**Five-inch FPV quadcopter for pilot training and inspection**

**Who and why**
- Flight schools and inspection crews reorder yearly under a framework contract. Trainees hit walls, branches and the ground, so the aircraft must take knocks and be repairable.
- The pilot flies by live video from a camera in the nose.

**Volume**
- 10,000 a year.

**Targets**
- Payload: 1 kg, no larger in plan than the battery pack.
- Full thrust: at least 2.5 times take-off weight with pack and payload.
- Duty: hover with payload for a whole pack; full stick for a few seconds at a time.
- Mass without pack: at most 650 g.
- Case: 330 x 330 x 100 mm, without pack, propellers fitted.
- Camera: adjustable by hand from level to at least 25° up.
- Ground clearance: at least 5 mm.
- Flat drop from 0.5 m onto hard ground, with pack and without payload: still flies.

**Environment**
- Outdoors in dry weather, with grass and dust.

**Must work with**
- Six-cell lithium pack: 25.2 V full, 250 g, 75 x 40 x 40 mm, XT60 connector.
- Control radio on 490 and 915 MHz; analogue video goggles on 5.8 GHz.
- The fleet's spares:
  - flight boards on a 30.5 mm square, M3
  - motors with four M3 holes on a 16 mm circle
  - propellers for a 5 mm shaft
  - cameras 19 mm wide, with M2 side holes

**Service**
- Propellers change in the field with one hand tool.
- The settings cable plugs in without opening the aircraft.

**Open**
- Processes and suppliers.

**Design reasoning**

**What 1.8 kg asks of four rotors**

I allow 525 g for the aircraft. Pack and payload add 1,250 g, so take-off mass is about 1.8 kg, or 17.7 N. Thrust of 2.5 times that is 44 N, or 11 N a rotor. I choose a 2408 outrunner of 2,200 rpm/V with a three-blade propeller 130 mm across, which should lift 14 N at 30,000 rpm. Four give 56 N, 3.2 times the weight.

That speed takes an estimated 0.165 N m. At 4.3 mN m/A this is 38 A, so each channel is limited to 40 A, or 0.17 N m. Hovering with payload takes about 0.05 N m against 0.10 rated at 23 A. There is no reducer; the propeller sits on the bell, which runs in two 4 x 9 x 4 mm ball bearings. A full pack could drive the motor past its limit, so firmware caps the output at 17.5 V: 13.6 V of back EMF plus 38 A through 0.1 ohm.

**Where the pack goes, and how far apart the rotors stand**

A pack underneath would keep the weight low. But it is 40 mm high and the belly sits 9 mm above ground, so the legs would grow by at least 31 mm and lift the video mast from 83 to 114 mm. The case allows 100. The pack goes on top, on a foam pad, with the payload strapped over it.

The rotors stand 165 mm apart. The pack's corner is then 77 mm from the nearest rotor axis, 12 mm outside the disc. At 140 mm spacing that distance falls to 60 mm, and the pack would hang over the blades and block their air.

**One plate, and why it must not conduct**

Four separate arms would be easier to replace. But a 150 N sideways knock on a lone arm, 74 mm out from its root, gives 150 x 74 / 113 mm³, or 98 MPa, close to breaking. I cut arms, spine and four edge braces from one 6 mm plate instead. The braces tie the corners together, so all four arms share the knock. The price is that one broken arm costs a whole frame.

Carbon laminate would be much stiffer, but it conducts. The 490 MHz dipole is 276.5 mm long and runs 3 mm below the rear brace; carbon there would detune it. All four plates are therefore phenolic laminate. An arm is 11 x 6 mm, with a section modulus of 62 mm³ after its chamfers. Full thrust gives 14 x 74 / 62 = 17 MPa, against roughly 100 MPa for the laminate. With a modulus near 7 GPa the arm's end yields about 1.5 mm. Vibration has to be tested; glass-epoxy sheet of the same thickness is my fallback.

A 2 mm belly plate doubles the arm roots. A 2 mm skid plate hangs 4 mm below it and shields screws and antenna leads. Eight aluminium posts, 25 mm long, carry the 2 mm top plate. The camera's body needs 21.5 mm of that height when it tilts.

The top plate has two strap windows, which leave strips 5.2 mm wide on each side. At full thrust pack and payload press with 40 N. Spread evenly between the middle posts, 64 mm apart, that makes about 310 N mm on 6.2 mm³, or 50 MPa. This is the plates' most heavily stressed place in flight.

**Soft parts where it hits things**

Bumpers, side shells, camera cheeks, tail shells, GPS cover and dipole holders are TPU, which gives and springs back where a rigid shell would crack. At 10,000 aircraft a year they earn injection moulds, so they get draft, and handed pieces get mirrored moulds. Each bumper slides over a frame corner, stands in front of the motor bell and ends in a landing foot. The blades still reach well past it; I accept propellers as consumables.

TPU creeps, so no structural screw may depend on it. Flanged aluminium bushes and spacers pass through the bumpers, the GPS cover and the holders' ears and carry the clamping force.

The plates are milled from sheet, with no tool to pay for when the outline changes. Posts, spacers and bushes are turned from bar. The wire guards are lengths of extruded clear polycarbonate, and the pad is die-cut. Propellers are moulded polycarbonate in two hands, with their bores drilled.

**Camera and antennas**

The camera hangs between two cheeks on an M2 pivot screw each side. A second screw 6 mm below runs in a curved slot and locks any angle from 0 to 30°. Wave washers keep the joint pressed as the TPU settles. The GPS cover's visor is scooped to clear the lens at 30°.

The dipoles lie crosswise at nose and tail, and the rear one also passes through eyes in the bumpers. The video antenna leans back 30° in a clamp formed by the tail shells. GPS sits on top, under TPU, with its patch facing the sky.

**Power and wiring**

The speed controller sits lowest, the flight controller above it, both on silicone grommets on the 30.5 mm pattern. Battery current at the limit is 4 x 40 x 0.70 = 112 A. The XT60 is rated 60 A, so this is for seconds only. Two 12 AWG leads arch from plug to board and leave it free to float. The main line has no fuse; pulling the plug isolates everything.

Three leads from each motor run along the arm, under the guard and the side shell, to solder pads. The camera's lead lies in a bow so that it can tilt. The video transmitter's lead has five ways, so its 9 V cannot reach the GPS or receiver. The transmitter hangs below the deck with its fins over a vent, and stays at low power until the motors are armed.

**Building and mending it**

Nuts, belly plate, bumpers, motors and radios go on first. With the frame on its back I add holders, dipoles, skid plate and posts. Then come the boards, guards and side shells; the nose and tail groups slide down the posts, and the lid closes over them. Propellers go on last. A new motor means lifting the lid, sliding off the nose, tail and side shell, and soldering three leads, which is bench work.

**Check against the brief**

- Payload 1 kg: 40 N on the top plate gives about 50 MPa; to be tested. The 250 mm straps suit the pack alone; round a payload too little of their hook tape would overlap, which could let 1 kg fall. Each aircraft therefore needs a second pair, not in the model yet, longer by twice the height of the tallest payload, which the buyer has still to name: 370 mm for one 60 mm tall. That keeps the overlap the pack has. With a lower payload the spare end is tucked under the strap, clear of the blades.
- Thrust 2.5 times weight: 3.2 by estimate; to be tested.
- Duty: hover torque is half the rated torque; heat in the boards to be tested. Full stick is open: a motor takes 38 A against 23 A rated, and the plug up to 112 A against 60 A. How many seconds they stand has to be worked out, then tested.
- Mass 650 g: met by estimate. The allowance is 525 g, and the pieces add up to nearer 560 g.
- Case: met, 295 x 295 mm over the discs and 89 mm over the standing straps.
- Camera 25°: the angle is met, 0 to 30°. That a hand can turn it against the screws' friction, which must also hold it in flight, isn't shown; their tightening torque has to be settled by trial.
- Ground clearance 5 mm: met, 7.3 mm under the skid plate's screw heads, and about 6.6 mm once pack and payload weigh on the arms.
- Drop from 0.5 m: missed as drawn, and my main worry. A foot stands 85 mm from its arm's root and yields 1 mm for about 6.3 N. It gives 7.3 mm before the belly touches: 46 N, or 46 x 85 / 62 = 63 MPa. But the four arms then hold only 0.7 J of the fall's 4.0 J, and the skid plate must take the rest. Its screw heads would land hard. The top plate is at risk too: 80 N from the pack would bring it to about 100 MPa. That is 33 times the pack's weight, so the pack needs at least 16 mm to stop in, while the arms reach 100 MPa after about 12 mm. Still to be worked out are soft pads under the skid plate, taller feet and a softer bed for the pack, which together must give this travel and take the energy, with 5 mm of clearance left and within the case's 100 mm. Then drops must prove them. The model has none of these yet.
- Dust: to be tested. The motors have only bearing shields, and the body is vented.
- Pack, radio bands and spares: met by the XT60 plug, antennas for 490 MHz, 915 MHz and 5.8 GHz, hole patterns of 30.5 and 16 mm, the 5 mm shaft and 19 mm between the cheeks.
- Propeller change: met, one M5 lock nut each.
- Settings cable: met, through a 13.5 x 7.4 mm window in the side shell; a USB-C plug's body is at most 12.35 x 6.5 mm.
- 10,000 a year: the processes are chosen for it, but 40,000 plates to mill and as many bumpers to mould need cycle times worked out; capacity to be confirmed.
- Knocks and repair: open. The share of a 150 N knock that each arm and brace bears must be calculated before release, and the buyer asked whether a new frame for one broken arm counts as repairable.

design.py (build123d, millimetres) builds the pieces and their assembly, and ends with product, the parts list, where each made piece names the folder of its shop programs. Its other words: bodies: what moves as one, the first standing still; joins: how the copies of a body hold; joints: a tree, each at 0 in the pose drawn; holds_by: the pair that keeps a setting, or hand, or load; stops: copies that meet at the end of a range; cables: drawn only; order: each copy with the way it comes from, and how far; show: about six seconds of the product at work; in_place: wound, tied or threaded where it sits; carries: the load of its use; yearly: how many are made in a year; spec: the ratings, loads, sizes and flows of such a product; drives: what moves each axis; tools: tool points with their payload; balances: it walks, flies, swims or balances. Part 1 of 2:

FILE: design.py
import math
from functools import cache

from build123d import *


# Levels. Body pieces have their origin in the middle of the deck, the main frame's upper face.
DECK = 23
FRAME_T, TOP_T, BELLY_T, SKID_T, SKID_GAP, PAD_T = 6, 2, 2, 2, 4, 4
BELLY_Z = -FRAME_T - BELLY_T
SKID_Z = BELLY_Z - SKID_GAP - SKID_T
COLLAR_D, SPIGOT_D, SPIGOT_HOLE, SPIGOT_EDGE = 6.6, 5.6, 5.8, 0.15  # spacers and bushes; a spigot bears on 14 mm2 of laminate
BUSH_L, BUSH_FLANGE_T, BUSH_PLAY = 2, 0.6, 0.1
POST_L, POST_D, POST_TAP, POST_DRILL, POST_EDGE = 25, 5, 10, 2.5, 0.3
SLEEVE_BORE, LEAD_IN = POST_D + 0.1, 0.4
SLEEVE_H = 10  # on a middle post: the side shell's sleeve, and above it the ring of a cheek or tail shell
M2_HOLE, M25_HOLE, M3_HOLE, PRESS_NUT_HOLE = 2.2, 2.7, 3.2, 4.2
DRAFT = 1

# Layout
MOTOR_XY = 82.5
MOTOR_R = MOTOR_XY * math.sqrt(2)
FRONT_POST, MID_POST, REAR_POST = (12.2, -80), (17.7, 32), (9.3, 87)
STACK_PITCH = 30.5  # the standard flight stack pattern, M3
BELLY_SCREW_XY = 25.5
RECEIVER_Y, TRANSMITTER_Y, RADIO_SCREW_PITCH, PORT_D = -43, 63, 14, 9

# Main frame. An outline is a list of corners (x, y, radius).
ARM_W, BRACE_W, FRAME_HALF, FRAME_CORNER, FRAME_CHAMFER = 11, 7, 97.5, 8, 0.9
BRACE_IN = FRAME_HALF - BRACE_W
ARM_EDGE = ARM_W / math.sqrt(2)  # an arm's edges are the lines x - y = +-ARM_EDGE
NOSE_HALF, TAIL_HALF, WAIST, ROOT_Y = 14.6, 13.3, 24.2, 34.3
ARM_FLARE, ARM_TIP = 70, 71.3
FRAME_EDGE = [(43.5, -BRACE_IN, 10), (50.5, -FRAME_HALF, 12), (FRAME_HALF, -FRAME_HALF, FRAME_CORNER), (FRAME_HALF, FRAME_HALF, FRAME_CORNER)]
SIDE_WINDOW = [(WAIST, 15, 2), (27, 27 - ARM_EDGE, 4), (ARM_FLARE + ARM_EDGE, ARM_FLARE, 20), (BRACE_IN, ARM_TIP, 2.5)]
REAR_WINDOW = [(TAIL_HALF, BRACE_IN, 3), (ARM_TIP, BRACE_IN, 2.5), (ARM_FLARE, ARM_FLARE + ARM_EDGE, 20), (ROOT_Y - ARM_EDGE, ROOT_Y, 4), (22, ROOT_Y, 3), (TAIL_HALF, 48, 15)]
NOSE_EDGE = [(NOSE_HALF, -54, 30), (21, -ROOT_Y, 2)]
FRONT_WINDOW = [(16, BRACE_W - BRACE_IN, 2), (16, -78.6, 3), (NOSE_HALF, -76.4, 2), *NOSE_EDGE, (ROOT_Y - ARM_EDGE, -ROOT_Y, 4), (ARM_FLARE, -ARM_FLARE - ARM_EDGE, 20), (ARM_TIP, -BRACE_IN, 2.5), (53.5, -BRACE_IN, 8), (46.5, BRACE_W - BRACE_IN, 12)]
NOSE_WINDOW = [(7.8, BRACE_W - BRACE_IN, 3.5), (7.8, -60, 3.5)]  # under the camera; the dipoles' leads pass through it
VENT_D, SHAFT_RELIEF_D = 18, 7

# Belly plate, skid plate, top plate and pad
BELLY_WAIST = [(23, 13, 6), (31, 18.5, 4), (34, 25.5, 4), (28.5, 33.5, 4), (20.6, 38, 10)]
BELLY_NOSE = [(14.8, -69, 3), (14.8, -48, 20)]
BELLY_TAIL = [(14.5, 47.5, 3)]
SKID_WAIST = [(21.5, 35, 3.5), (14.2, 38.5, 3)]
SKID_NOSE, SKID_TAIL = [(16, -84, 3.5), (16, -76.5, 3), (14.2, -73, 3)], [(13, 90, 3)]
SKID_SLOT, SKID_SLOT_W, SKID_SLOT_L = (6.1, -70.5), 2.2, 7.5
SKID_VENT_W, SKID_VENT_L = 15, 28  # under the video transmitter's fins
TOP_CHAMFER = 0.5
TOP_WAIST = [(18.3, 2.2, 2), (16.2, 4.5, 2), (16.2, 25, 5), (21.6, 31, 3)]
TOP_SHOULDER = (20, 35.5, 4)
TOP_TAIL = [(12.4, 52, 20), (12.4, 65, 8), (15.5, 72, 8), (15.5, 88.5, 5)]
TOP_TIP = 94
TOP_FORK = [(7.5, -47.5, 3), (11.5, -53, 3), (11.5, -72, 3), (9.1, -76.5, 3), (9.1, -83.1, 3), (15.3, -83.1, 3), (15.3, -76, 10), (20.2, -36, 4)]
STRAP_WINDOW_Y = 16.8
STRAP_WINDOW = [(11, 12.3, 3), (8, 15.3, 2.5), (3, 10.4, 3)]  # a quarter, about its own middle
PAD_NOSE = [(7.5, -45, 2), (12.7, -52, 2), (16.9, -52, 2), (18.9, -36.3, 1.5)]
PAD_WAIST = [(18, 2.2, 2), (16.2, 4.5, 2), (16.2, 24, 5), (17, 27, 2), (14.4, 29.8, 2.5), (14.4, 34.8, 2.5)]
PAD_TAIL = [(16.5, 36.8, 1), (15, 40, 5), (11.3, 51, 10), (11.3, 63, 3), (2.5, 69.5, 3)]

# Battery plug: XT60 panel type, 3.5 mm contacts at 7.2 mm, M2.5 screws 20.5 mm apart
PLUG_Y, PLUG_L, PLUG_W, PLUG_H, PLUG_NOSE = 78.3, 15.7, 8.2, 14, 3
PLUG_PIN_D, PLUG_PIN_PITCH, PLUG_SCREW_PITCH = 3.5, 7.2, 20.5
PLUG_FLANGE_L, PLUG_FLANGE_T, PLUG_PROUD, PLUG_PLAY, PLUG_RELIEF_D = 26.6, 4, 0.3, 0.2, 1.8
CUP_D, CUP_BORE, CUP_L, CUP_Z = 4.2, 3, 5.5, -14  # solder cups that open toward the speed controller

# Motor 2408: M3 holes on the standard 16 mm cross, M5 propeller shaft
MOTOR_PCD, MOTOR_FOOT_D, MOTOR_FOOT_H = 16, 5.4, 4.5
BELL_D, BELL_Z, BELL_TOP, PROP_SEAT, SHAFT_TOP, SPOKES = 29, 6.8, 18.3, 20.5, 33.8, 9
STATOR_D, STATOR_H, STATOR_Z, TEETH, POLES = 24, 8, 7.6, 12, 14
AIR_GAP, MAGNET_T, TOOTH_W, COIL_END, COLUMN_D, COLUMN_TOP = 0.25, 1.35, 1.8, 1.3, 11, 15.9
BEARING_D, BEARING_BORE, BEARING_W, BEARING_Z = 9, 4, 4, (2.5, 11.9)
SHAFT_D, LEAD_D, LEAD_SLEEVE = 5, 1.8, 20

# Propeller 5.1 x 4 inch. A blade row: radius, leading edge (y, z), trailing edge (y, z), thickness.
PROP_R, BLADES, HUB_D, HUB_H, HUB_BORE = 64.8, 3, 14, 6.5, 5.1
TRAILING_EDGE, AEROFOIL = 0.3, [(0, 0), (0.04, 0.65), (0.14, 0.92), (0.32, 1), (0.55, 0.97), (0.8, 0.75), (1, 0)]  # share of the chord, share of the thickness
HUB_POCKET_R, HUB_POCKET_W, HUB_WEB = 4.9, 1.5, 1.5
BLADE = [(4.5, 3.4, 5.7, -4.2, 1.4, 1.6), (9, 4, 6.5, -6.6, 1.1, 1.8), (16, 4.6, 7.5, -7.3, 1, 1.7), (25, 4.9, 8, -7.1, 1.3, 1.6), (35, 4.9, 7.8, -6.3, 2.5, 1.5), (45, 4.1, 7.3, -5.9, 3.4, 1.45), (54, 2.8, 6.4, -5.9, 3.9, 1.4), (60, 1.4, 5.6, -5.9, 4, 1.35), (63.3, 0, 5, -5.6, 4.1, 1.3), (PROP_R, -1.7, 4.6, -4.4, 4.2, 1.3)]  # the tips are thick enough to fill
FRONT_BLADE_ANGLE, REAR_BLADE_ANGLE = 87, 0  # on the -x side

# Bumper, about the motor's axis, x along the arm. Its plan at three heights, as points from the nose round to the ear.
BUMPER_BELT_Z, BUMPER_TOP, BUMPER_BASE_Z, BUMPER_SEAT_Z = -9, 19, -13.8, BUSH_FLANGE_T - FRAME_T - BUSH_L
BUMPER_BELT = [(23.5, 0), (23.1, 2.8), (20.8, 5.8), (18.3, 9.6), (14.4, 14.4), (9.6, 18), (6.4, 19.8), (3.4, 22.4)]
BUMPER_CROWN = [(21, 0), (20.7, 2.6), (19.2, 5.4), (17.2, 9), (13.7, 13.7), (9.2, 17.3), (6.3, 19.1), (3.9, 21.5)]
BUMPER_BASE = [(20.2, 0), (19.9, 2.7), (18.5, 5.4), (16.6, 8.8), (13.2, 13.2), (9, 16.2), (6, 16.6), (3.5, 16.2)]
BUMPER_BACK, BUMPER_EAR_H, BUMPER_WALL_X, BUMPER_CHAMFER = 1, 3, 8.5, 1.1
BUMPER_ROOM_R, BUMPER_LIP_R, BUMPER_PLAY, BUMPER_EYE_D, HEAD_ROOM_D = 15.8, 12, 0.1, 4.2, 6.2
BUMPER_EAR_Z, BUMPER_UNDERCUT = -7.8, [(9.4, 17), (9.8, 30), (0, 30), (0, 7.6)]  # the ears are shallower than the base
BUMPER_COLLAR = [(11.3, 0), (18, 0), (18, BUMPER_EAR_H - 0.2), (13, 5.8), (11.5, 5.8)]  # rises from the ears round the motor's base
BUMPER_BELT_BLEND, FOOT_EDGE = 3, 0.8
FOOT = [(-13, 13.7, 12.8, 20, 8), (-15, 13.3, 10.8, 14.6, 8.6), (-18, 12.7, 8.4, 10.6, 8.6), (-DECK, 11.7, 6.2, 9, 8.2)]  # z, middle, length, width at the back and at the nose

# Side shell and wire guard
SHELL_X, SHELL_IN, SHELL_WALL, SHELL_CHAMFER, SHELL_SKIRT = 25.9, 20.5, 1.4, 1.8, (-9, 13.8)
LOBE_HALF, LOBE_END, LOBE_BLENDS, SLEEVE_D = 4.7, 77.5, (24, 12), 7.8
ROOF_X = (12, 26, 44, 64)  # the roof's heights at these x, in rows along y
ROOF = {-62: (18.6, 15.8, 9.6, 2.6), -40: (22.3, 20.9, 15.6, 9.3), -20: (25, 23.4, 19.2, 11.5), 0: (26, 22.6, 16, 7), 30: (26.8, 22, 13.8, 4.8), 62: (26.8, 21.2, 12.9, 3.7)}
USB_WINDOW_W, USB_WINDOW_H, USB_WINDOW_Z, WINDOW_CHAMFER, RECESS = 13.5, 7.4, 13.3, 0.5, 0.4
LOBE_PANEL = [(39, 6.5, 0.6), (63, 6.9, 0.6), (63, 8.5, 0.6), (39, 15.2, 0.8)]  # along the rear arm, height
GUARD_FROM, GUARD_L, GUARD_W, GUARD_H, GUARD_WALL, GUARD_CHAMFER = 53, 43.5, 9, 4, 1.1, 1.2

# Camera (19 mm micro size, M2 side holes, M12 lens) and its cheeks
CAMERA_Y, CAMERA_Z, CAMERA_TILT, CAMERA_TILT_MAX = -68.8, 11.6, 25, 30  # the visor leaves the lens no more tilt
CAMERA_W, CAMERA_FRONT, CAMERA_BACK, CAMERA_LOCK_R, CAMERA_SOCKET_Z = 19, 5, 5, 6, 4
LENS_D, LENS_FRONT, LENS_HEAD_L, GLASS_D, LENS_PLAY = 16.6, 16.8, 3, 13.6, 0.5
CAMERA_TAP, WASHER_D, WASHER_T, CHEEK_RIM_W, CHEEK_RIM_H = 4.6, 5, 0.5, 7, 0.5
CHEEK_WALL, CHEEK_END, CHEEK_SEAT_X, CHEEK_LIP_H, CHEEK_SKIRT_H, CHEEK_SKIRT_T, CHEEK_LEDGE_H = 1.8, -36.2, 13, 4.6, 5.7, 1.4, 2
RING_D, RING_H, RING_FLAT_X, RING_EDGE = 8, 5.5, 8.7, 0.5
CHEEK_WEB = [(MID_POST[0], -37.5), (19.7, -37.5), (20.2, -36.2), (20.2, -MID_POST[1])]
CHEEK_WINDOW_Y, CHEEK_WINDOW_Z, CHEEK_WINDOW_L, CHEEK_WINDOW_H = -50.8, 11, 11.6, 11.5

# GPS cover, on the top plate. A level: z, half width, front, back, front corner cut, back corner cut.
COVER = [(0, 11.9, -76, -47.8, 3.5, 4.5), (7.3, 9.2, -70.4, -53, 2.7, 2.6), (9, 6.4, -69.1, -55.5, 0.4, 0.6)]
COVER_ROOM = [(-4, 11.9, -77.2, -47, 3.6, 5), (7.4, 7.4, -68.4, -54.6, 1.2, 1.2)]
COVER_EAR_T, COVER_FLANGE_HALF, COVER_BROW = BUSH_L, 12.9, 1.5
VISOR = [(8, 0), (8, -3.2, 1.6), (4.6, -3.2, 2), (0, -0.5, 6)]  # in the sloping front, scooped for the lens
COVER_GROOVES, GROOVE_W, GROOVE_DEPTH = [(4.8, 6.4), (2.6, 8.4), (0.4, 6.4)], 1.7, 0.4  # height, length
TONGUE_W, TONGUE_T, TONGUE_L, TONGUE_ROOT = 10, 2, 5, TOP_FORK[0][1] - 0.1  # hooks under the top plate behind the fork
GPS_Y, GPS_PATCH, GPS_BOARD, GPS_SOCKET_Y = -61.5, 12, 16, 6

# Tail shell and mast
TAIL_WALL, TAIL_X, TAIL_START, TAIL_BAND_H, TAIL_BACK = 1.6, 11.6, (17.3, 36.2), 8, 92.6
TAIL_WEB = [(15.9, MID_POST[1]), (15.9, 36.5), (MID_POST[0], 36.5)]
TAIL_PANELS = [[(57, 1.2, 1), (82.6, 1.2, 1), (82.6, 7.5, 2), (79.5, 10.6, 2), (69, 12.8, 5), (57, 12.6, 2)], [(63, 2.6, 1), (80.8, 2.6, 1), (80.8, 5, 1), (78, 7.7, 2), (69.5, 9.2, 4), (63, 8.8, 1.5)]]  # one within the other
TAIL_VENT_W, TAIL_VENT_H, TAIL_VENT_Z = 7, 11, 7  # lets the bay's air and the mast's lead out
MAST_Y, MAST_Z, MAST_LEAN, MAST_D, MAST_GRIP = 105.2, 27.8, 30, 4, 11
SOCKET_W, SOCKET_DEPTH, SOCKET_SLIT, SOCKET_EDGE = 7.2, 6.6, 0.3, 0.6
SOCKET_FLARE = [(0, 90), (9, 90), (9, 92), (3.55, 95, 3.5), (3.45, 101), (0, 101)]
FERRULE_D, FERRULE_L = 4.8, 2
MAST_NECK, MAST_NECK_D, MAST_CAP, MAST_CAP_D, MAST_TOP = 17, 6.7, 20.3, 17, 33
MAST_SCREW_ALONG, MAST_SCREW_OFF, MAST_LUG_R, MAST_SCREW_SEAT, MAST_SQUEEZE, COAX_D = -7.5, 4, 3.1, 2.1, 0.2, 1.2  # a screw on each side of the mast

# Dipoles and their holders
DIPOLE_Y, DIPOLE_Z, DIPOLE_D, LONG_DIPOLE, SHORT_DIPOLE = 94.8, -10.5, 2.7, 276.5, 149.5
DIPOLE_CAP_L, DIPOLE_CAP_D, DIPOLE_HUB_L, DIPOLE_HUB_D = 15.4, 4, 9, 3.8
HOLDER_HALF, HOLDER_Y, HOLDER_Z, HOLDER_CORNER, HOLDER_EAR_T, HOLDER_BARB = 14.2, (90.5, 99), (-14.3, -7.2), (3, 2), BELLY_T, 0.35
HOLDER_EYE_D, HOLDER_EYE_L = 3.1, 3.5  # the dipole's caps squeeze through
HOLDER_EAR = [(5.2, 83.5, 2), (8, 81, 2), (8, 75.8, 4), (16.4, 75.8, 4), (16.4, 86.5, 5), (14.5, HOLDER_Y[0])]
HOLDER_RIB = [(13, 84), (16.4, 84), (16.4, 86.5, 5), (13.6, 92.4), (13, 92.4)]

# Straps: the webbing's middle line, from the buckle's lower bar round to its upper bar
STRAP_Y, STRAP_W, STRAP_T, BUCKLE_WIRE = 16.5, 16.5, 1.2, 1.6
BUCKLE_X, BUCKLE_Z = -25.7, (40.5, 48.5)
STRAP_UNDER = [(-24, 40.5), (-23.4, 33.5), (-19.6, 26.6), (-14, 24.1), (-8, 25.4), (0, 28), (8, 25.4), (14, 24.1), (19.6, 26.6), (24.3, 33), (26.8, 41), (26.9, 49)]
STRAP_OVER = [(24.4, 55), (19.5, 59.6), (11.5, 62.8), (2, 64.1), (-8, 63.2), (-16, 60), (-22, 54.6), (-24.2, 48.5)]

# Boards
PACK_VOLTS, RATED_AMPS, PEAK_AMPS, TORQUE_PER_AMP = 25.2, 23, 40, 0.0043  # amperes and N m of one motor
BOARD_T, BOARD_HOLE, GROMMET_D, GROMMET_LIP = 1.6, 4, 6, 2.4
PRESS_NUT_D, PRESS_NUT_H, PRESS_NUT_SHANK = 5.6, 1.5, 1.5
GROMMET_H = BOARD_T + 2 * GROMMET_LIP
ESC_W, ESC_L, ESC_TAB_ROOT, ESC_TAB_TIP, FC_W, BOARD_CORNER = 47, 53, 25, 16, 38, 3
ESC_Z = PRESS_NUT_H + GROMMET_LIP
FC_Z = ESC_Z + GROMMET_H
PHASE_PAD_X, PHASE_PAD_Y, BATTERY_PAD = 21.5, (2.9, 8.7, 21.7), (7.6, 28.3)
BATTERY_LEAD_D = 4.5  # 12 AWG in silicone
STACK_SOCKET_X, FRONT_SOCKET_PITCH, SOCKET_H, CORE_D = 6.2, 7.6, 2.9, 0.8
CAPACITOR_D, CAPACITOR_L, CAPACITOR_Y, CAPACITOR_PITCH, CAPACITOR_WIRE, CAPACITOR_HOLE = 10, 20, 31, 5, 0.6, 0.9
TIE_Y, TIE_W, TIE_T = CAPACITOR_Y + CAPACITOR_L / 2, 2.5, 1

# Radios
RECEIVER_SIZE, RADIO_TAP, RADIO_SOCKET_Y, JACK_X, JACK_Z, JACK_L = (17, 22, 5), 2.8, -1, 5.8, 2.5, 2
TRANSMITTER_SIZE, FINS, FIN_T, FIN_H, UPRIGHT_SOCKET = (18, 24, 3.3), 7, 1, 2.5, (6, 2.9, 4.3)
TRANSMITTER_SOCKET = (7, *UPRIGHT_SOCKET[1:])  # JST SH with five ways, so that its 9 V lead fits no other unit
MMCX_D, MMCX_BEAD_D, MMCX_GRIP, MMCX_BODY, MMCX_JACK_H, MMCX_TAIL = 2.4, 3, 2.7, 3.8, 5.5, 7  # the antenna's snap-on plug

SIDES = (-1, 1)
CORNERS = [(-1, -1), (1, -1), (1, 1), (-1, 1)]
ARM_ANGLES = [math.degrees(math.atan2(sy, sx)) for sx, sy in CORNERS]
FRONT_POSTS = [(s * FRONT_POST[0], FRONT_POST[1]) for s in SIDES]
MID_POSTS = [(sx * MID_POST[0], sy * MID_POST[1]) for sx, sy in CORNERS]
REAR_POSTS = [(s * REAR_POST[0], REAR_POST[1]) for s in SIDES]
POSTS = FRONT_POSTS + MID_POSTS + REAR_POSTS
MOTORS = [(sx * MOTOR_XY, sy * MOTOR_XY) for sx, sy in CORNERS]
OUTER_MOTOR_SCREWS = [p for sx, sy in CORNERS for p in ((sx * (MOTOR_XY + MOTOR_PCD / 2), sy * MOTOR_XY), (sx * MOTOR_XY, sy * (MOTOR_XY + MOTOR_PCD / 2)))]
INNER_MOTOR_SCREWS = [p for sx, sy in CORNERS for p in ((sx * (MOTOR_XY - MOTOR_PCD / 2), sy * MOTOR_XY), (sx * MOTOR_XY, sy * (MOTOR_XY - MOTOR_PCD / 2)))]
STACK_SCREWS = [(sx * STACK_PITCH / 2, sy * STACK_PITCH / 2) for sx, sy in CORNERS]
BELLY_SCREWS = [(sx * BELLY_SCREW_XY, sy * BELLY_SCREW_XY) for sx, sy in CORNERS]
RECEIVER_SCREWS = [(0, RECEIVER_Y + s * RADIO_SCREW_PITCH / 2) for s in SIDES]
TRANSMITTER_SCREWS = [(s * RADIO_SCREW_PITCH / 2, TRANSMITTER_Y) for s in SIDES]
TRANSMITTER_PORTS = [(0, TRANSMITTER_Y + s * RADIO_SCREW_PITCH / 2) for s in SIDES]  # its socket and its antenna jack reach up through the frame
TIE_HOLES = [(s * (CAPACITOR_D + TIE_T) / 2, TIE_Y) for s in SIDES]
CAPACITOR_LEADS = [(s * CAPACITOR_PITCH / 2, BATTERY_PAD[1]) for s in SIDES]
PLUG_SCREWS = [(s * PLUG_SCREW_PITCH / 2, PLUG_Y) for s in SIDES]
PLUG_RELIEFS = [(-PLUG_L / 2 + PLUG_PLAY, PLUG_Y + s * (PLUG_W / 2 - PLUG_PLAY)) for s in SIDES]
MOTOR_HOLES = [(sx * MOTOR_PCD / 2 / math.sqrt(2), sy * MOTOR_PCD / 2 / math.sqrt(2)) for sx, sy in CORNERS]
BASE = (Align.CENTER, Align.CENTER, Align.MIN)
HANG = (Align.CENTER, Align.CENTER, Align.MAX)


def outline(corners):
    """A face with straight sides through corners (x, y) or (x, y, radius)."""
    points = [Vector(c[0], c[1]) for c in corners]
    runs = []
    for k, (corner, p) in enumerate(zip(corners, points)):
        radius = corner[2] if len(corner) > 2 else 0
        back, on = (points[k - 1] - p).normalized(), (points[(k + 1) % len(points)] - p).normalized()
        half = math.radians(back.get_angle(on)) / 2
        tangent = radius / math.tan(half)
        runs.append((p + back * tangent, p + (back + on).normalized() * (radius / math.sin(half) - radius), p + on * tangent) if radius else (p,))
    edges = []
    for run, following in zip(runs, runs[1:] + runs[:1]):
        if len(run) == 3:
            edges.append(Edge.make_three_point_arc(*run))
        edges.append(Edge.make_line(run[-1], following[0]))
    face = Face(Wire(edges))
    return face if face.normal_at().Z > 0 else -face


def flip_x(corners):
    return [(-c[0], *c[1:]) for c in reversed(corners)]


def flip_y(corners):
    return [(c[0], -c[1], *c[2:]) for c in reversed(corners)]


def both_sides(corners):
    return corners + flip_x([c for c in corners if c[0]])


def on_arm(along, across, side=1):
    """The place on the +x rear arm (side 1) or front arm (side -1); across counts toward the side brace."""
    return ((along + across) / math.sqrt(2), side * (along - across) / math.sqrt(2))


def revolved(profile):
    """The solid turned from a list of (radius, z) or (radius, z, corner radius)."""
    return Solid.revolve(Plane.XZ * outline(profile), 360, Axis.Z)


# ---------------------------------------------------------------- carbon plates


def frame_windows():
    right = [outline(flip_y(SIDE_WINDOW) + SIDE_WINDOW), outline(REAR_WINDOW), outline(FRONT_WINDOW)]
    return right + [outline(flip_x(w)) for w in (flip_y(SIDE_WINDOW) + SIDE_WINDOW, REAR_WINDOW, FRONT_WINDOW)] + [outline(both_sides(NOSE_WINDOW))]


STRAP_WINDOW_CORNERS = both_sides(flip_y(STRAP_WINDOW) + STRAP_WINDOW)
PAD_CORNERS = both_sides(PAD_NOSE + flip_y(PAD_WAIST) + PAD_WAIST + PAD_TAIL)


def belly_outline():
    return outline(both_sides(BELLY_NOSE + flip_y(BELLY_WAIST) + BELLY_WAIST + BELLY_TAIL))


def skid_outline():
    return outline(both_sides(SKID_NOSE + flip_y(SKID_WAIST) + SKID_WAIST + SKID_TAIL))


def skid_slots():
    return [Pos(s * SKID_SLOT[0], SKID_SLOT[1]) * SlotOverall(SKID_SLOT_L, SKID_SLOT_W, rotation=90, mode=Mode.PRIVATE).face() for s in SIDES]


def skid_vent():
    return outline([(sx * SKID_VENT_W / 2, TRANSMITTER_Y + sy * SKID_VENT_L / 2, 3) for sx, sy in CORNERS])


def top_outline():
    return outline(both_sides(TOP_FORK + flip_y(TOP_WAIST) + TOP_WAIST + [TOP_SHOULDER] + TOP_TAIL + [(0, TOP_TIP, 12)]))


def strap_windows():
    return [Pos(0, s * STRAP_WINDOW_Y) * outline(STRAP_WINDOW_CORNERS) for s in SIDES]


def plug_opening():
    return Pos(0, PLUG_Y) * plug_outline(PLUG_PLAY, 1)


def plug_outline(grow=0.0, radius=0.0):
    """The XT60's keyed shape: square at the plus end, pointed at the minus end."""
    x, y = PLUG_L / 2 + grow, PLUG_W / 2 + grow
    return outline([(-x, -y), (x - PLUG_NOSE, -y, radius), (x, PLUG_NOSE - y, radius), (x, y - PLUG_NOSE, radius), (x - PLUG_NOSE, y, radius), (-x, y)])


@cache
def make_main_frame():
    """Four arms, four braces and the spine in one plate."""
    with BuildPart() as frame:
        with BuildSketch():
            add(outline(both_sides(FRAME_EDGE)))
            add(frame_windows(), mode=Mode.SUBTRACT)
        extrude(amount=-FRAME_T)
        chamfer(frame.faces().filter_by(Plane.XY).edges(), FRAME_CHAMFER)
        with BuildSketch():
            Circle(VENT_D / 2)
            with Locations(*MOTORS):
                Circle(SHAFT_RELIEF_D / 2)
            with Locations(*TRANSMITTER_PORTS):
                Circle(PORT_D / 2)
        extrude(amount=-FRAME_T, mode=Mode.SUBTRACT)
        with Locations(*POSTS, *OUTER_MOTOR_SCREWS, *INNER_MOTOR_SCREWS):
            Hole(M3_HOLE / 2)
        with Locations(*STACK_SCREWS, *BELLY_SCREWS):
            Hole(PRESS_NUT_HOLE / 2)
        with Locations(*RECEIVER_SCREWS, *TRANSMITTER_SCREWS):
            Hole(M2_HOLE / 2)
    return frame.part


@cache
def make_belly_plate():
    """Doubles the arm roots from below."""
    with BuildPart() as plate:
        with BuildSketch():
            add(belly_outline())
            Circle(VENT_D / 2, mode=Mode.SUBTRACT)
        extrude(amount=BELLY_T)
        chamfer(plate.faces().sort_by(Axis.Z)[0].outer_wire().edges(), TOP_CHAMFER)
        with Locations(*BELLY_SCREWS):
            Hole(M3_HOLE / 2)
        with Locations(*MID_POSTS):
            Hole(SPIGOT_HOLE / 2)
        with Locations(*STACK_SCREWS):
            Hole(HEAD_ROOM_D / 2)
        with Locations(*RECEIVER_SCREWS):
            Hole(M2_HOLE / 2)
    return plate.part


@cache
def make_skid_plate():
    """Stands off the belly on spacers and shields the stack's screws, the leads and the video transmitter; the receiver's screws come out through it."""
    with BuildPart() as plate:
        with BuildSketch():
            add(skid_outline())
            add([*skid_slots(), skid_vent()], mode=Mode.SUBTRACT)
            Circle(VENT_D / 2, mode=Mode.SUBTRACT)
        extrude(amount=SKID_T)
        chamfer(plate.faces().sort_by(Axis.Z)[0].outer_wire().edges(), TOP_CHAMFER)
        with Locations(*POSTS):
            Hole(M3_HOLE / 2)
        with Locations(*RECEIVER_SCREWS):
            Hole(SPIGOT_HOLE / 2)
    return plate.part


@cache
def make_spacer():
    """Its spigot reaches the frame through the belly plate or a holder's ear, so the screw clamps nothing soft."""
    with BuildPart() as spacer:
        Cylinder(COLLAR_D / 2, SKID_GAP, align=BASE)
        Cylinder(SPIGOT_D / 2, SKID_GAP + BELLY_T, align=BASE)
        chamfer(spacer.faces().sort_by(Axis.Z)[-1].edges(), SPIGOT_EDGE)
        Hole(M3_HOLE / 2)
    return spacer.part


@cache
def make_bush():
    """Carries a screw's clamping force past a bumper or the GPS cover, which its flange only retains."""
    with BuildPart() as bush:
        Cylinder(COLLAR_D / 2, BUSH_FLANGE_T, align=BASE)
        Cylinder(SPIGOT_D / 2, BUSH_L, align=BASE)
        chamfer(bush.faces().sort_by(Axis.Z)[-1].edges(), SPIGOT_EDGE)
        Hole(M3_HOLE / 2)
    return bush.part


@cache
def make_top_plate():
    with BuildPart() as plate:
        with BuildSketch():
            add(top_outline())
            add(strap_windows(), mode=Mode.SUBTRACT)
        extrude(amount=TOP_T)
        chamfer(plate.faces().filter_by(Plane.XY).edges(), TOP_CHAMFER)  # the straps pull round the lower edges
        with BuildSketch():
            add(plug_opening())
            with Locations(*PLUG_RELIEFS):
                Circle(PLUG_RELIEF_D / 2)
        extrude(amount=TOP_T, mode=Mode.SUBTRACT)
        with Locations(*POSTS):
            Hole(M3_HOLE / 2)
        with Locations(*PLUG_SCREWS):
            Hole(M25_HOLE / 2)
    return plate.part


@cache
def make_battery_pad():
    with BuildPart() as pad:
        with BuildSketch():
            add(outline(PAD_CORNERS))
            add(strap_windows(), mode=Mode.SUBTRACT)
        extrude(amount=PAD_T)
    return pad.part


@cache
def make_post():
    """Knurled, tapped M3 at both ends."""
    with BuildPart() as post:
        Cylinder(POST_D / 2, POST_L, align=BASE)
        chamfer(post.edges().filter_by(GeomType.CIRCLE), POST_EDGE)
        Hole(POST_DRILL / 2)
        with Locations((0, 0, 0), (0, 0, POST_L - POST_TAP)):
            Cylinder(1.5, POST_TAP, align=BASE, mode=Mode.SUBTRACT)
    return post.part


# ---------------------------------------------------------------- propellers


def blade_line(row, share, lift=0.0):
    """A point of a blade's cambered mean line: share 0 is the leading edge, 1 the trailing edge."""
    radius, lead_y, lead_z, trail_y, trail_z, _ = row
    camber = 0.14 * (lead_y - trail_y) * share * (1 - share)
    return Vector(radius, lead_y + (trail_y - lead_y) * share, lead_z + (trail_z - lead_z) * share + camber + lift)


def blade_section(row):
    """A round nose, and two skins that run out to a thin trailing edge."""
    upper, lower = ([blade_line(row, share, way * (full * row[5] + share**2 * (1 - full) * TRAILING_EDGE) / 2) for share, full in AEROFOIL] for way in (1, -1))
    stations = [math.sqrt(share) for share, _ in AEROFOIL]
    skin = Edge.make_spline(lower[:0:-1] + upper, parameters=[-t for t in stations[:0:-1]] + stations)
    return Wire([skin, Edge.make_line(upper[-1], lower[-1])])


@cache
def make_propeller_ccw():
    """Turns anticlockwise, seen from above. The bore suits the standard 5 mm shaft."""
    blade = Solid.make_loft([blade_section(row) for row in BLADE])
    with BuildPart() as propeller:
        Cone(HUB_D / 2, HUB_D / 2 - HUB_H * math.tan(math.radians(DRAFT)), HUB_H, align=BASE)
        with PolarLocations(0, BLADES):
            add(blade)
        Hole(HUB_BORE / 2)
        for plane in (Plane.XY, Plane.XY.offset(HUB_H)):
            with BuildSketch(plane):
                for k in range(BLADES):
                    SlotArc(Edge.make_circle(HUB_POCKET_R, start_angle=120 * k + 20, end_angle=120 * k + 100), HUB_POCKET_W)
            extrude(amount=(HUB_H - HUB_WEB) / 2 * (-1 if plane.origin.Z else 1), taper=DRAFT, mode=Mode.SUBTRACT)
    return propeller.part


@cache
def make_propeller_cw():
    with BuildPart() as propeller:
        add(mirror(make_propeller_ccw(), Plane.XZ, mode=Mode.PRIVATE))
    return propeller.part


# ---------------------------------------------------------------- moulded guards and covers


def bumper_plan(points, z):
    side = [Vector(x, y, z) for x, y in points]
    curve = [Vector(p.X, -p.Y, z) for p in side[:0:-1]] + side
    x = BUMPER_BACK + abs(z - BUMPER_BELT_Z) * math.tan(math.radians(DRAFT))
    back = [curve[-1], Vector(x, curve[-1].Y - 1.2, z), Vector(x, curve[0].Y + 1.2, z), curve[0]]
    return Face(Wire([Edge.make_spline(curve, parameters=list(range(len(curve)))), *(Edge.make_line(a, b) for a, b in zip(back, back[1:]))]))


def bumper_pocket(back=BUMPER_BACK - 1):
    """The room for the frame's corner."""
    tip = (FRAME_HALF - MOTOR_XY + BUMPER_PLAY) * math.sqrt(2)
    return Solid.extrude(outline([(back, back - tip), (tip, 0, FRAME_CORNER), (back, tip - back)]), (0, 0, -FRAME_T))


def bumper_eye(side):
    """A bore under each brace, so that one piece guides a dipole at any corner."""
    return Rot(0, 0, 45 * side) * Solid.make_cylinder(BUMPER_EYE_D / 2, 60, Plane((DIPOLE_Y - MOTOR_XY, -30, DIPOLE_Z), z_dir=(0, 1, 0)))


@cache
def make_bumper():
    """Slides over a corner of the frame, shields the bell and is the landing foot."""
    belt = bumper_plan(BUMPER_BELT, BUMPER_BELT_Z)
    with BuildPart() as bumper:
        loft([belt, bumper_plan(BUMPER_CROWN, BUMPER_TOP + 1)], ruled=True)
        with BuildSketch(Plane.XZ):
            add(outline([(-5, BUMPER_EAR_H), (BUMPER_WALL_X, BUMPER_EAR_H, 2), (BUMPER_WALL_X + 0.8, BUMPER_TOP - 5.5, 7), (16, BUMPER_TOP, 7), (30, BUMPER_TOP), (30, 30), (-5, 30)]))
        extrude(amount=30, both=True, mode=Mode.SUBTRACT)
        skin = bumper.faces().filter_by(GeomType.BSPLINE).sort_by(SortBy.AREA)[-1]
        chamfer([e for e in skin.edges() if e.bounding_box().min.Z > BUMPER_EAR_H - 0.1], BUMPER_CHAMFER)
        loft([belt, bumper_plan(BUMPER_BASE, BUMPER_BASE_Z)], ruled=True)
        fillet(bumper.edges().filter_by_position(Axis.Z, BUMPER_BELT_Z - 0.01, BUMPER_BELT_Z + 0.01).sort_by(SortBy.LENGTH)[-1], BUMPER_BELT_BLEND)
        loft([Pos(x, 0, z) * outline([(sx * length / 2, sy * widths[sx > 0] / 2, 2.6) for sx, sy in CORNERS]) for z, x, length, *widths in FOOT])
        fillet(bumper.faces().sort_by(Axis.Z)[0].edges(), FOOT_EDGE)
        add(revolved([(0, -1), (BUMPER_LIP_R, -1), (BUMPER_LIP_R, 0.7), (BUMPER_ROOM_R, 4.5), (BUMPER_ROOM_R + 0.3, BUMPER_TOP + 1), (0, BUMPER_TOP + 1)]), mode=Mode.SUBTRACT)
        add(revolved(BUMPER_COLLAR) & Pos(BUMPER_BACK + 0.3, -20, 0) * Solid.make_box(BUMPER_WALL_X - 1.5, 40, 10))
        add(bumper_pocket(), mode=Mode.SUBTRACT)
        with Locations(*[(x, y, BUMPER_SEAT_Z) for x, y in MOTOR_HOLES if x > 0]):
            Cylinder((SPIGOT_D + BUSH_PLAY) / 2, -BUMPER_SEAT_Z - 1, align=BASE, mode=Mode.SUBTRACT)
            Cone(COLLAR_D / 2 + 0.35, COLLAR_D / 2 + BUSH_PLAY, DECK + BUMPER_SEAT_Z, align=HANG, mode=Mode.SUBTRACT)
        with BuildSketch(Plane.XY.offset(BUMPER_EAR_Z)):
            add([outline(BUMPER_UNDERCUT), outline(flip_y(BUMPER_UNDERCUT))])
        extrude(amount=-10, taper=-DRAFT, mode=Mode.SUBTRACT)
        add([bumper_eye(side) for side in SIDES], mode=Mode.SUBTRACT)
    return bumper.part


def sleeve_bore(foot=0.0):
    """Slides down over a post."""
    r = SLEEVE_BORE / 2
    return revolved([(0, foot), (r + LEAD_IN, foot), (r, foot + LEAD_IN), (r, POST_L), (0, POST_L)])


def ring_rooms():
    """What a side shell leaves free above its sleeves."""
    return [Pos(MID_POST[0], s * MID_POST[1], SLEEVE_H) * Solid.make_cone(SLEEVE_D / 2 + 0.1, SLEEVE_D / 2 + 0.3, POST_L - SLEEVE_H + 5) for s in SIDES]


@cache
def shell_body(inset=0.0, bevel=True):
    """The side shell's outer body, or with an inset its room, which is open toward the boards."""
    half, end, reach, wall_x = LOBE_HALF - inset, LOBE_END - inset, SHELL_IN - 4 * inset, SHELL_X - inset
    crotch = ROOT_Y - 0.9 - inset
    front, rear = ([(wall_x, wall_x - half * math.sqrt(2), blend + inset), on_arm(end, half), on_arm(end, -half), (crotch - half * math.sqrt(2), crotch, 5 + inset), (reach, crotch)] for blend in LOBE_BLENDS)
    roof = Face.make_surface_from_array_of_points([[(x, y, z - 1.1 * inset) for x, z in zip(ROOF_X, row)] for y, row in ROOF.items()])
    with BuildPart() as body:
        with BuildSketch():
            add(outline(flip_y(front) + rear))
        extrude(amount=POST_L + 5, taper=DRAFT)
        add(Solid.extrude(roof, (0, 0, 40)), mode=Mode.SUBTRACT)
        if bevel:
            top = max(body.faces(), key=lambda f: f.area * (f.normal_at().Z > 0.5))
            chamfer([e for e in top.edges() if e.center().X > reach + 1 and e.center().X + abs(e.center().Y) < (end - 1) * math.sqrt(2)], SHELL_CHAMFER - 0.55 * inset)
    return body.part


def shell_notches(floor=-1.0):
    """The lobes' ends ride over the wire guards."""
    return [Rot(0, 0, 45 * side) * Pos(GUARD_FROM - 0.1, -8, floor) * Solid.make_box(30, 16, GUARD_H - floor) for side in SIDES]


@cache
def make_side_shell_right():
    """Covers the boards' flank and the leads on two arm roots."""
    lean = math.tan(math.radians(DRAFT))
    with BuildPart() as shell:
        add(shell_body())
        add(shell_body(SHELL_WALL), mode=Mode.SUBTRACT)
        with BuildSketch(Plane.XZ.offset(-SHELL_SKIRT[1])):
            add(outline([(SHELL_X - SHELL_WALL, 0), (SHELL_X, 0), (SHELL_X + FRAME_T * lean, -FRAME_T), (SHELL_X - SHELL_WALL + FRAME_T * lean, -FRAME_T)]))
        extrude(amount=SHELL_SKIRT[1] - SHELL_SKIRT[0])
        add(shell_notches(), mode=Mode.SUBTRACT)
        with Locations(*[(MID_POST[0], s * MID_POST[1]) for s in SIDES]):
            Cone(SLEEVE_D / 2 + 0.2, SLEEVE_D / 2 + 0.1, SLEEVE_H, align=BASE)
            add(sleeve_bore(), mode=Mode.SUBTRACT)
        add(ring_rooms(), mode=Mode.SUBTRACT)
        flank = Plane((SHELL_X, 0, 0), x_dir=(0, 1, 0), z_dir=(1, 0, lean))
        with BuildSketch(flank):
            with Locations((0, USB_WINDOW_Z)):
                RectangleRounded(USB_WINDOW_W, USB_WINDOW_H, 2.8)
        extrude(amount=-3, mode=Mode.SUBTRACT)
        with BuildSketch(flank.offset(-WINDOW_CHAMFER)):
            with Locations((0, USB_WINDOW_Z)):
                RectangleRounded(USB_WINDOW_W, USB_WINDOW_H, 2.8)
        extrude(amount=2 * WINDOW_CHAMFER, taper=-45, mode=Mode.SUBTRACT)
        with BuildSketch(flank):
            with Locations((0, 2.3)):
                RectangleRounded(16.5, 10, 1.5)
        extrude(amount=RECESS, both=True, mode=Mode.SUBTRACT)
        with BuildSketch(Plane((*on_arm(0, LOBE_HALF), 0), x_dir=(1, 1, 0), z_dir=(*on_arm(0, 1), lean))):
            add(outline(LOBE_PANEL))
        extrude(amount=RECESS, both=True, mode=Mode.SUBTRACT)
    return shell.part


@cache
def make_side_shell_left():
    with BuildPart() as shell:
        add(mirror(make_side_shell_right(), Plane.YZ, mode=Mode.PRIVATE))
    return shell.part


def guard_section(inset=0.0):
    half, top, cut = GUARD_W / 2 - inset, GUARD_H - inset, GUARD_CHAMFER - 0.6 * inset
    return both_sides([(half, 0), (half, top - cut), (half - cut, top)])


@cache
def make_wire_guard():
    """A clear channel that keeps a bent blade off the motor leads."""
    with BuildPart() as guard:
        with BuildSketch(Plane.YZ):
            add(outline(guard_section()))
            add(outline(guard_section(GUARD_WALL)), mode=Mode.SUBTRACT)
        extrude(amount=GUARD_L)
    return guard.part


def cheek_plan(outer, inner, front, z):
    """A strip that follows the nose's edge, between two offsets from it."""
    (x0, y0, radius), (x1, y1, _) = NOSE_EDGE
    end = x0 + (x1 - x0) * (CHEEK_END - y0) / (y1 - y0)
    return Pos(0, 0, z) * outline([(x0 + outer, front), (x0 + outer, y0, radius), (end + outer, CHEEK_END), (end + inner, CHEEK_END), (x0 + inner, y0, radius), (x0 + inner, front)])


def cheek_strip(outer, inner, front, z0, z1):
    return Solid.extrude(cheek_plan(outer, inner, front, z0), (0, 0, z1 - z0))


def mid_ring(web, side):
    """Holds a wall's end on the middle post, above the side shell's sleeve. web: the plan from the wall to the ring."""
    with BuildPart() as ring:
        with BuildSketch(Plane.XY.offset(SLEEVE_H)):
            add(outline(web + [(MID_POST[0], side * MID_POST[1])]))
            with Locations((MID_POST[0], side * MID_POST[1])):
                Circle(SLEEVE_D / 2)
        extrude(amount=POST_L - SLEEVE_H)
        with Locations((MID_POST[0], side * MID_POST[1])):
            add(sleeve_bore(SLEEVE_H), mode=Mode.SUBTRACT)
    return ring.part


def screw_room(width):
    """Round the camera's pivot screw and along the path of its lock screw, in the cheek's (y, z)."""
    with BuildSketch() as room:
        Circle(width / 2)
        SlotArc(Edge.make_circle(CAMERA_LOCK_R, start_angle=270 - CAMERA_TILT_MAX, end_angle=270), width)
    return Pos(CAMERA_Y, CAMERA_Z) * room.sketch


@cache
def make_camera_cheek_right():
    x, y = FRONT_POST
    with BuildPart() as cheek:
        with Locations((x, y, 0), (x, y, POST_L - RING_H)):
            Cylinder(RING_D / 2, RING_H, align=BASE)
        fillet(cheek.edges().filter_by(GeomType.CIRCLE).filter_by_position(Axis.Z, 1, POST_L - 1), RING_EDGE)
        add(cheek_strip(0, -CHEEK_WALL, y + 3.2, 0, POST_L))
        loft([cheek_plan(CHEEK_SKIRT_T, -0.5, y + 4.5, 0), cheek_plan(0.1, -0.5, y + 4.5, CHEEK_LEDGE_H)], ruled=True)
        add(cheek_strip(CHEEK_SKIRT_T, 0.15, y + 4.5, -CHEEK_SKIRT_H, 0))
        with BuildSketch(Plane.XY.offset(POST_L)):
            add(outline([(NOSE_HALF - 1, y + 3.2), (TOP_FORK[-2][0], y + 3.2), (19.4, -41), (18.4, -41), (NOSE_HALF - 1, -54)]))
        extrude(amount=-CHEEK_LIP_H)
        add(mid_ring(CHEEK_WEB, -1))
        with BuildSketch(Plane.YZ.offset(NOSE_HALF - 1)):
            with Locations((CAMERA_Y - 0.8, CAMERA_Z - 2.8)):
                SlotOverall(15, 10, rotation=78)
        extrude(amount=CAMERA_W / 2 - NOSE_HALF + 1, taper=3)
        with BuildSketch(Plane.YZ.offset(NOSE_HALF)):
            add(screw_room(CHEEK_RIM_W))
        extrude(amount=CHEEK_RIM_H)
        split(bisect_by=Plane.YZ.offset(RING_FLAT_X))
        with Locations((x, y, 0)):
            add(sleeve_bore(), mode=Mode.SUBTRACT)
        for start, width in ((0, M2_HOLE), (CHEEK_SEAT_X, WASHER_D + 0.3)):
            with BuildSketch(Plane.YZ.offset(start)):
                add(screw_room(width))
            extrude(amount=20, mode=Mode.SUBTRACT)
        with BuildSketch(Plane.YZ):
            y0, y1, half = CHEEK_WINDOW_Y, CHEEK_WINDOW_Y + CHEEK_WINDOW_L, CHEEK_WINDOW_H / 2
            add(outline([(y0, CHEEK_WINDOW_Z - half, 0.8), (y1, CHEEK_WINDOW_Z - half, 5.5), (y1, CHEEK_WINDOW_Z + half, 5.5), (y0, CHEEK_WINDOW_Z + half, 0.8)]))
        extrude(amount=30, mode=Mode.SUBTRACT)
        chamfer([e for e in cheek.edges(Select.NEW) if cheek_plan(0.1, -0.1, y, e.center().Z).is_inside(e.center())], WINDOW_CHAMFER)
    return cheek.part


@cache
def make_camera_cheek_left():
    with BuildPart() as cheek:
        add(mirror(make_camera_cheek_right(), Plane.YZ, mode=Mode.PRIVATE))
    return cheek.part


def cover_body(levels):
    """A faceted solid through eight-sided levels."""
    rings = [[(x, y, z) for x, y in both_sides([(half - a, front), (half, front + a), (half, back - b), (half - b, back)])] for z, half, front, back, a, b in levels]
    facets = [(low[k - 1], low[k], high[k], high[k - 1]) for low, high in zip(rings, rings[1:]) for k in range(8)]
    return Solid(Shell([Face(Wire.make_polygon(points)) for points in (rings[0][::-1], *facets, rings[-1])]))


def lens_room():
    """What the lens needs at full tilt, in the cover's coordinates."""
    return Pos(0, CAMERA_Y, CAMERA_Z - POST_L - TOP_T) * Rot(90 - CAMERA_TILT_MAX, 0, 0) * Solid.make_cylinder(LENS_D / 2 + LENS_PLAY, LENS_FRONT + LENS_PLAY)

@cache
def make_gps_cover():
    """Houses the GPS module in the top plate's fork and shades the lens."""
    x, y = FRONT_POST
    (_, _, low, *_), (high_z, _, high, *_) = COVER[:2]
    slope = (high - low) / high_z
    with BuildPart() as cover:
        add(cover_body(COVER))
        fillet(cover.faces().sort_by(Axis.Z)[-1].edges().sort_by(Axis.Y)[0], COVER_BROW)
        with BuildSketch():
            add(outline(both_sides([(6.5, -74.2), (x - 2.5, y), (x + 2.5, y), (x + 2.6, y + 2), (COVER_FLANGE_HALF, -71, 3), (COVER_FLANGE_HALF, -53.2, 2), (8, TONGUE_ROOT, 2)])))
        extrude(amount=COVER_EAR_T)
        with Locations(*[(*post, -TOP_T) for post in FRONT_POSTS]):
            Cylinder(RING_D / 2, TOP_T + COVER_EAR_T, align=BASE, rotation=(0, 0, 90))
        with BuildSketch():  # the caps keep a lip round the fork's tips
            with Locations(*FRONT_POSTS):
                Circle(RING_D / 2 - 0.75)
                with Locations((0, 2)):
                    Rectangle(RING_D + 1, 5)
        extrude(amount=-TOP_T, mode=Mode.SUBTRACT)
        with BuildSketch(Plane((0, low, 0), x_dir=(1, 0, 0), z_dir=(0, -1, slope))):
            add(outline(both_sides(VISOR)))
        extrude(amount=2.5, dir=(0, 1, 0))
        add([cover_body(COVER_ROOM), lens_room()], mode=Mode.SUBTRACT)
        with BuildSketch(Plane.YZ):
            hook = [(-TONGUE_T, 0.5), (-TONGUE_T, -TOP_T - TONGUE_T, 1), (TONGUE_L, -TOP_T - TONGUE_T), (TONGUE_L, -TOP_T - 0.8), (TONGUE_L - 1.5, -TOP_T), (0, -TOP_T), (0, 0.5)]
            add(Pos(TONGUE_ROOT, 0) * outline(hook))
        extrude(amount=TONGUE_W / 2, both=True)
        with Locations(*[(*post, COVER_EAR_T) for post in FRONT_POSTS]):
            CounterBoreHole((SPIGOT_D + BUSH_PLAY) / 2, (COLLAR_D + BUSH_PLAY) / 2, BUSH_FLANGE_T, COVER_EAR_T)
        for z, length in COVER_GROOVES:
            with BuildSketch(Plane((0, low + slope * z, z), x_dir=(1, 0, 0), z_dir=(0, -1, slope))):
                SlotOverall(length, GROOVE_W)
            extrude(amount=-GROOVE_DEPTH, taper=20, mode=Mode.SUBTRACT)
    return cover.part


def mast_point(along, behind=0.0):
    """(y, z) along the mast's axis from the socket's mouth."""
    sin, cos = math.sin(math.radians(MAST_LEAN)), math.cos(math.radians(MAST_LEAN))
    return (MAST_Y + along * sin + behind * cos, MAST_Z + along * cos - behind * sin)


MAST_PLACE = Pos(0, MAST_Y, MAST_Z) * Rot(-MAST_LEAN, 0, 0)
MAST_SCREWS = [mast_point(MAST_SCREW_ALONG, s * MAST_SCREW_OFF) for s in SIDES]


def top_plate_room():
    return Solid.extrude(Pos(0, 0.1, POST_L) * top_outline(), (0, 0, TOP_T + 1))


@cache
def tail_body():
    x, y = REAR_POST
    start_x, start_y = TAIL_START
    back, lug = SOCKET_DEPTH / 2, MAST_SCREW_OFF + MAST_LUG_R
    with BuildPart() as tail:
        with BuildSketch(Plane.YZ):
            rear = [(-0.3, -back, 0.8), (-0.3, back, 0.8), (MAST_SCREW_ALONG + 5, back, 1), (MAST_SCREW_ALONG + 1.8, lug, 2.5), (MAST_SCREW_ALONG - 1.8, lug, 2.5), (-MAST_GRIP - 2, back, 1.5)]
            add(outline([(TAIL_BACK - 1, POST_L), (TOP_TIP + 4, POST_L, 5), *[(*mast_point(along, behind), r) for along, behind, r in rear], (TAIL_BACK - 1, 14.5)]))
        extrude(amount=SOCKET_W / 2, taper=2)
        fillet(tail.faces().sort_by(Axis.X)[-1].edges().filter_by_position(Axis.Y, TAIL_BACK, MAST_Y + 20), SOCKET_EDGE)
        with BuildSketch():
            add(outline([(0, start_y), TAIL_START, (TAIL_X, 52, 20), (TAIL_X, y), (x, y + 3.6), (0, TAIL_BACK)]))
            with Locations(REAR_POST):
                Circle(RING_D / 2)
        extrude(amount=POST_L)
        with BuildSketch(Plane.XY.offset(POST_L)):
            add(outline([(0, start_y), (start_x + 0.6, start_y), *TOP_TAIL, (0, TOP_TIP)]))
        extrude(amount=-TAIL_BAND_H)
        with BuildSketch(Plane.XY.offset(POST_L - TAIL_BAND_H)):
            add(outline(SOCKET_FLARE))
        extrude(amount=TAIL_BAND_H + TOP_T)
        add(top_plate_room(), mode=Mode.SUBTRACT)
        for step, panel in enumerate(TAIL_PANELS, 1):
            with BuildSketch(Plane.YZ.offset(TAIL_X - step * RECESS)):
                add(outline(panel))
            extrude(amount=1, mode=Mode.SUBTRACT)
    return tail.part


@cache
def make_tail_shell_right():
    """Half of the rear bay's wall, with a ledge for the battery plug and half of the mast's clamp."""
    x, y = REAR_POST
    start_x, start_y = TAIL_START
    inside = TAIL_X - TAIL_WALL
    with BuildPart() as tail:
        add(tail_body())
        with BuildSketch():
            add(outline([(-1, start_y - 1), (start_x - TAIL_WALL + 0.3, start_y - 1), (inside, 52, 20), (inside, y - 4.3), (x - 3.6, y - 3.9, 1), (x - 4.6, y + 2.6, 1), (-1, TAIL_BACK - TAIL_WALL + 0.2)]))
        extrude(amount=POST_L, mode=Mode.SUBTRACT)
        with BuildSketch(Plane.XY.offset(POST_L)):
            add(outline([(inside - 1, 64), (13.8, 73, 3), (13.8, y - 4.4), (inside - 1, y - 4.25)]))
        extrude(amount=-PLUG_FLANGE_T, mode=Mode.SUBTRACT)
        add(mid_ring(TAIL_WEB, 1))
        with Locations(REAR_POST):
            add(sleeve_bore(), mode=Mode.SUBTRACT)
        with Locations(MAST_PLACE):
            Cylinder((MAST_D - MAST_SQUEEZE) / 2, 2 * MAST_GRIP, mode=Mode.SUBTRACT)
            Cylinder(COAX_D, 2 * MAST_GRIP + 10, mode=Mode.SUBTRACT)
            with Locations((0, 0, -MAST_GRIP)):  # traps the mast's ferrule
                Cylinder(FERRULE_D / 2, FERRULE_L, align=BASE, mode=Mode.SUBTRACT)
        with BuildSketch(Plane.XZ.offset(-TAIL_BACK)):
            with Locations((0, TAIL_VENT_Z)):
                RectangleRounded(TAIL_VENT_W, TAIL_VENT_H, 2.5)
        extrude(amount=3, mode=Mode.SUBTRACT)
        with Locations((0, TOP_TIP - 1, 0)):  # the slit that the screws draw shut
            Box(SOCKET_SLIT, 30, 2 * POST_L, align=(Align.CENTER, Align.MIN, Align.MIN), mode=Mode.SUBTRACT)
        with Locations(*[(0, *screw) for screw in MAST_SCREWS]):
            Cylinder(M2_HOLE / 2, 10, rotation=(0, 90, 0), mode=Mode.SUBTRACT)
        with BuildSketch(Plane.YZ.offset(MAST_SCREW_SEAT)):  # holds a nut, or sinks a screw's head
            with Locations(*MAST_SCREWS):
                RegularPolygon(2.05, 6, major_radius=False)
        extrude(amount=10, taper=-DRAFT, mode=Mode.SUBTRACT)
        split(bisect_by=Plane.YZ)
    return tail.part


@cache
def make_tail_shell_left():
    with BuildPart() as tail:
        add(mirror(make_tail_shell_right(), Plane.YZ, mode=Mode.PRIVATE))
    return tail.part


HOLDER_HOLES = flip_y(FRONT_POSTS) + REAR_POSTS


def holder_seat(mouth=HOLDER_Y[0] - 0.5):
    """Open toward the body between the eyes: the rods snap past a throat, and the hub's pocket stops them sliding."""
    with BuildPart() as seat:
        for diameter, barb, length in ((DIPOLE_D, HOLDER_BARB, 2 * (HOLDER_HALF - HOLDER_EYE_L)), (DIPOLE_HUB_D + 0.1, 0, DIPOLE_HUB_L + 0.4)):
            upper = [(DIPOLE_Y, diameter / 2 - barb - 0.02), (DIPOLE_Y - 1.5, diameter / 2 - barb), (mouth, diameter / 2 + 0.1)]
            with BuildSketch(Plane.YZ):
                with Locations((DIPOLE_Y, DIPOLE_Z)):
                    Circle(diameter / 2)
                add(Pos(0, DIPOLE_Z) * outline(upper + flip_y(upper)))
            extrude(amount=length / 2, both=True)
    return seat.part


def holder_eyes(length=HOLDER_EYE_L + 1):
    """Closed all round, so that no push on a rod frees it."""
    return [Solid.make_cylinder(HOLDER_EYE_D / 2, length, Plane((s * (HOLDER_HALF - HOLDER_EYE_L), DIPOLE_Y, DIPOLE_Z), z_dir=(s, 0, 0))) for s in SIDES]


@cache
def make_dipole_holder():
    """Drawn for the tail; its two pairs of holes suit the front and the rear posts."""
    (near, far), (low, high), (cut_x, cut_y) = HOLDER_Y, HOLDER_Z, HOLDER_CORNER
    plan = lambda z, inset: Pos(0, 0, z) * outline(both_sides([(HOLDER_HALF - inset, near + inset * (z < DIPOLE_Z)), (HOLDER_HALF - inset, far - cut_y - inset / 2), (HOLDER_HALF - cut_x - inset / 3, far - inset)]))
    with BuildPart() as holder:
        loft([plan(low, 0.25), plan(DIPOLE_Z, 0), plan(high, 0.25)], ruled=True)
        with BuildSketch(Plane.XY.offset(-FRAME_T)):
            add(outline(both_sides(HOLDER_EAR)))
        extrude(amount=-HOLDER_EAR_T)
        with BuildSketch(Plane.YZ):  # the ears run down to the block's top
            add(outline([(near - 2, -FRAME_T), (near, high), (near, -FRAME_T)]))
        extrude(amount=20, both=True, mode=Mode.SUBTRACT)
        with BuildSketch(Plane.XY.offset(DIPOLE_Z)):
            add([outline(HOLDER_RIB), outline(flip_x(HOLDER_RIB))])
        extrude(amount=high - DIPOLE_Z)
        with Locations(*HOLDER_HOLES):
            Hole(SPIGOT_D / 2)
        add([holder_seat(), *holder_eyes()], mode=Mode.SUBTRACT)
    return holder.part


# ---------------------------------------------------------------- boards


@cache
def make_speed_controller():
    """Four channels of 40 A. A tab at the rear takes the battery leads and carries the capacitor, which so floats with the board."""
    x, y = ESC_W / 2, ESC_L / 2
    with BuildPart() as board:
        with BuildSketch():
            add(outline(both_sides([(x, -y, BOARD_CORNER), (x, y, BOARD_CORNER), (ESC_TAB_ROOT / 2, y, 1), (ESC_TAB_TIP / 2, CAPACITOR_Y + CAPACITOR_L, 2)])))
        extrude(amount=BOARD_T)
        for places, diameter in ((STACK_SCREWS, BOARD_HOLE), (TIE_HOLES, M3_HOLE), (CAPACITOR_LEADS, CAPACITOR_HOLE)):
            with Locations(*places):
                Hole(diameter / 2)
    return board.part


@cache
def make_flight_controller():
    with BuildPart() as board:
        with BuildSketch():
            RectangleRounded(FC_W, FC_W, BOARD_CORNER)
        extrude(amount=BOARD_T)
        with Locations(*STACK_SCREWS):
            Hole(BOARD_HOLE / 2)
    return board.part


# ---------------------------------------------------------------- the bought motor, x along its arm

MAGNET_R = STATOR_D / 2 + AIR_GAP
RING_R = MAGNET_R + MAGNET_T


@cache
def make_motor_base():
    with BuildPart() as base:
        with BuildSketch():
            Circle(COLUMN_D / 2 + 1)
            with Locations(*MOTOR_HOLES):
                Circle(MOTOR_FOOT_D / 2)
        extrude(amount=MOTOR_FOOT_H)
        Cylinder(COLUMN_D / 2, COLUMN_TOP, align=BASE)
        with Locations((0, 0, MOTOR_FOOT_H)):
            Cylinder(COLUMN_D / 2 + 0.6, STATOR_Z - MOTOR_FOOT_H, align=BASE)
        with BuildSketch(Plane.YZ.offset(-COLUMN_D / 2)):  # the sleeve over the three leads
            with Locations((0, 1.3)):
                RectangleRounded(3 * LEAD_D + 0.4, 2.6, 1)
        extrude(amount=COLUMN_D / 2 - LEAD_SLEEVE)
        Hole(BEARING_D / 2 - 0.6)
        Cylinder(BEARING_D / 2, BEARING_Z[0] + BEARING_W, align=BASE, mode=Mode.SUBTRACT)
        with Locations((0, 0, BEARING_Z[1])):
            Cylinder(BEARING_D / 2, BEARING_W, align=BASE, mode=Mode.SUBTRACT)
        with Locations(*MOTOR_HOLES):
            Cylinder(1.5, MOTOR_FOOT_H, align=BASE, mode=Mode.SUBTRACT)
    return base.part
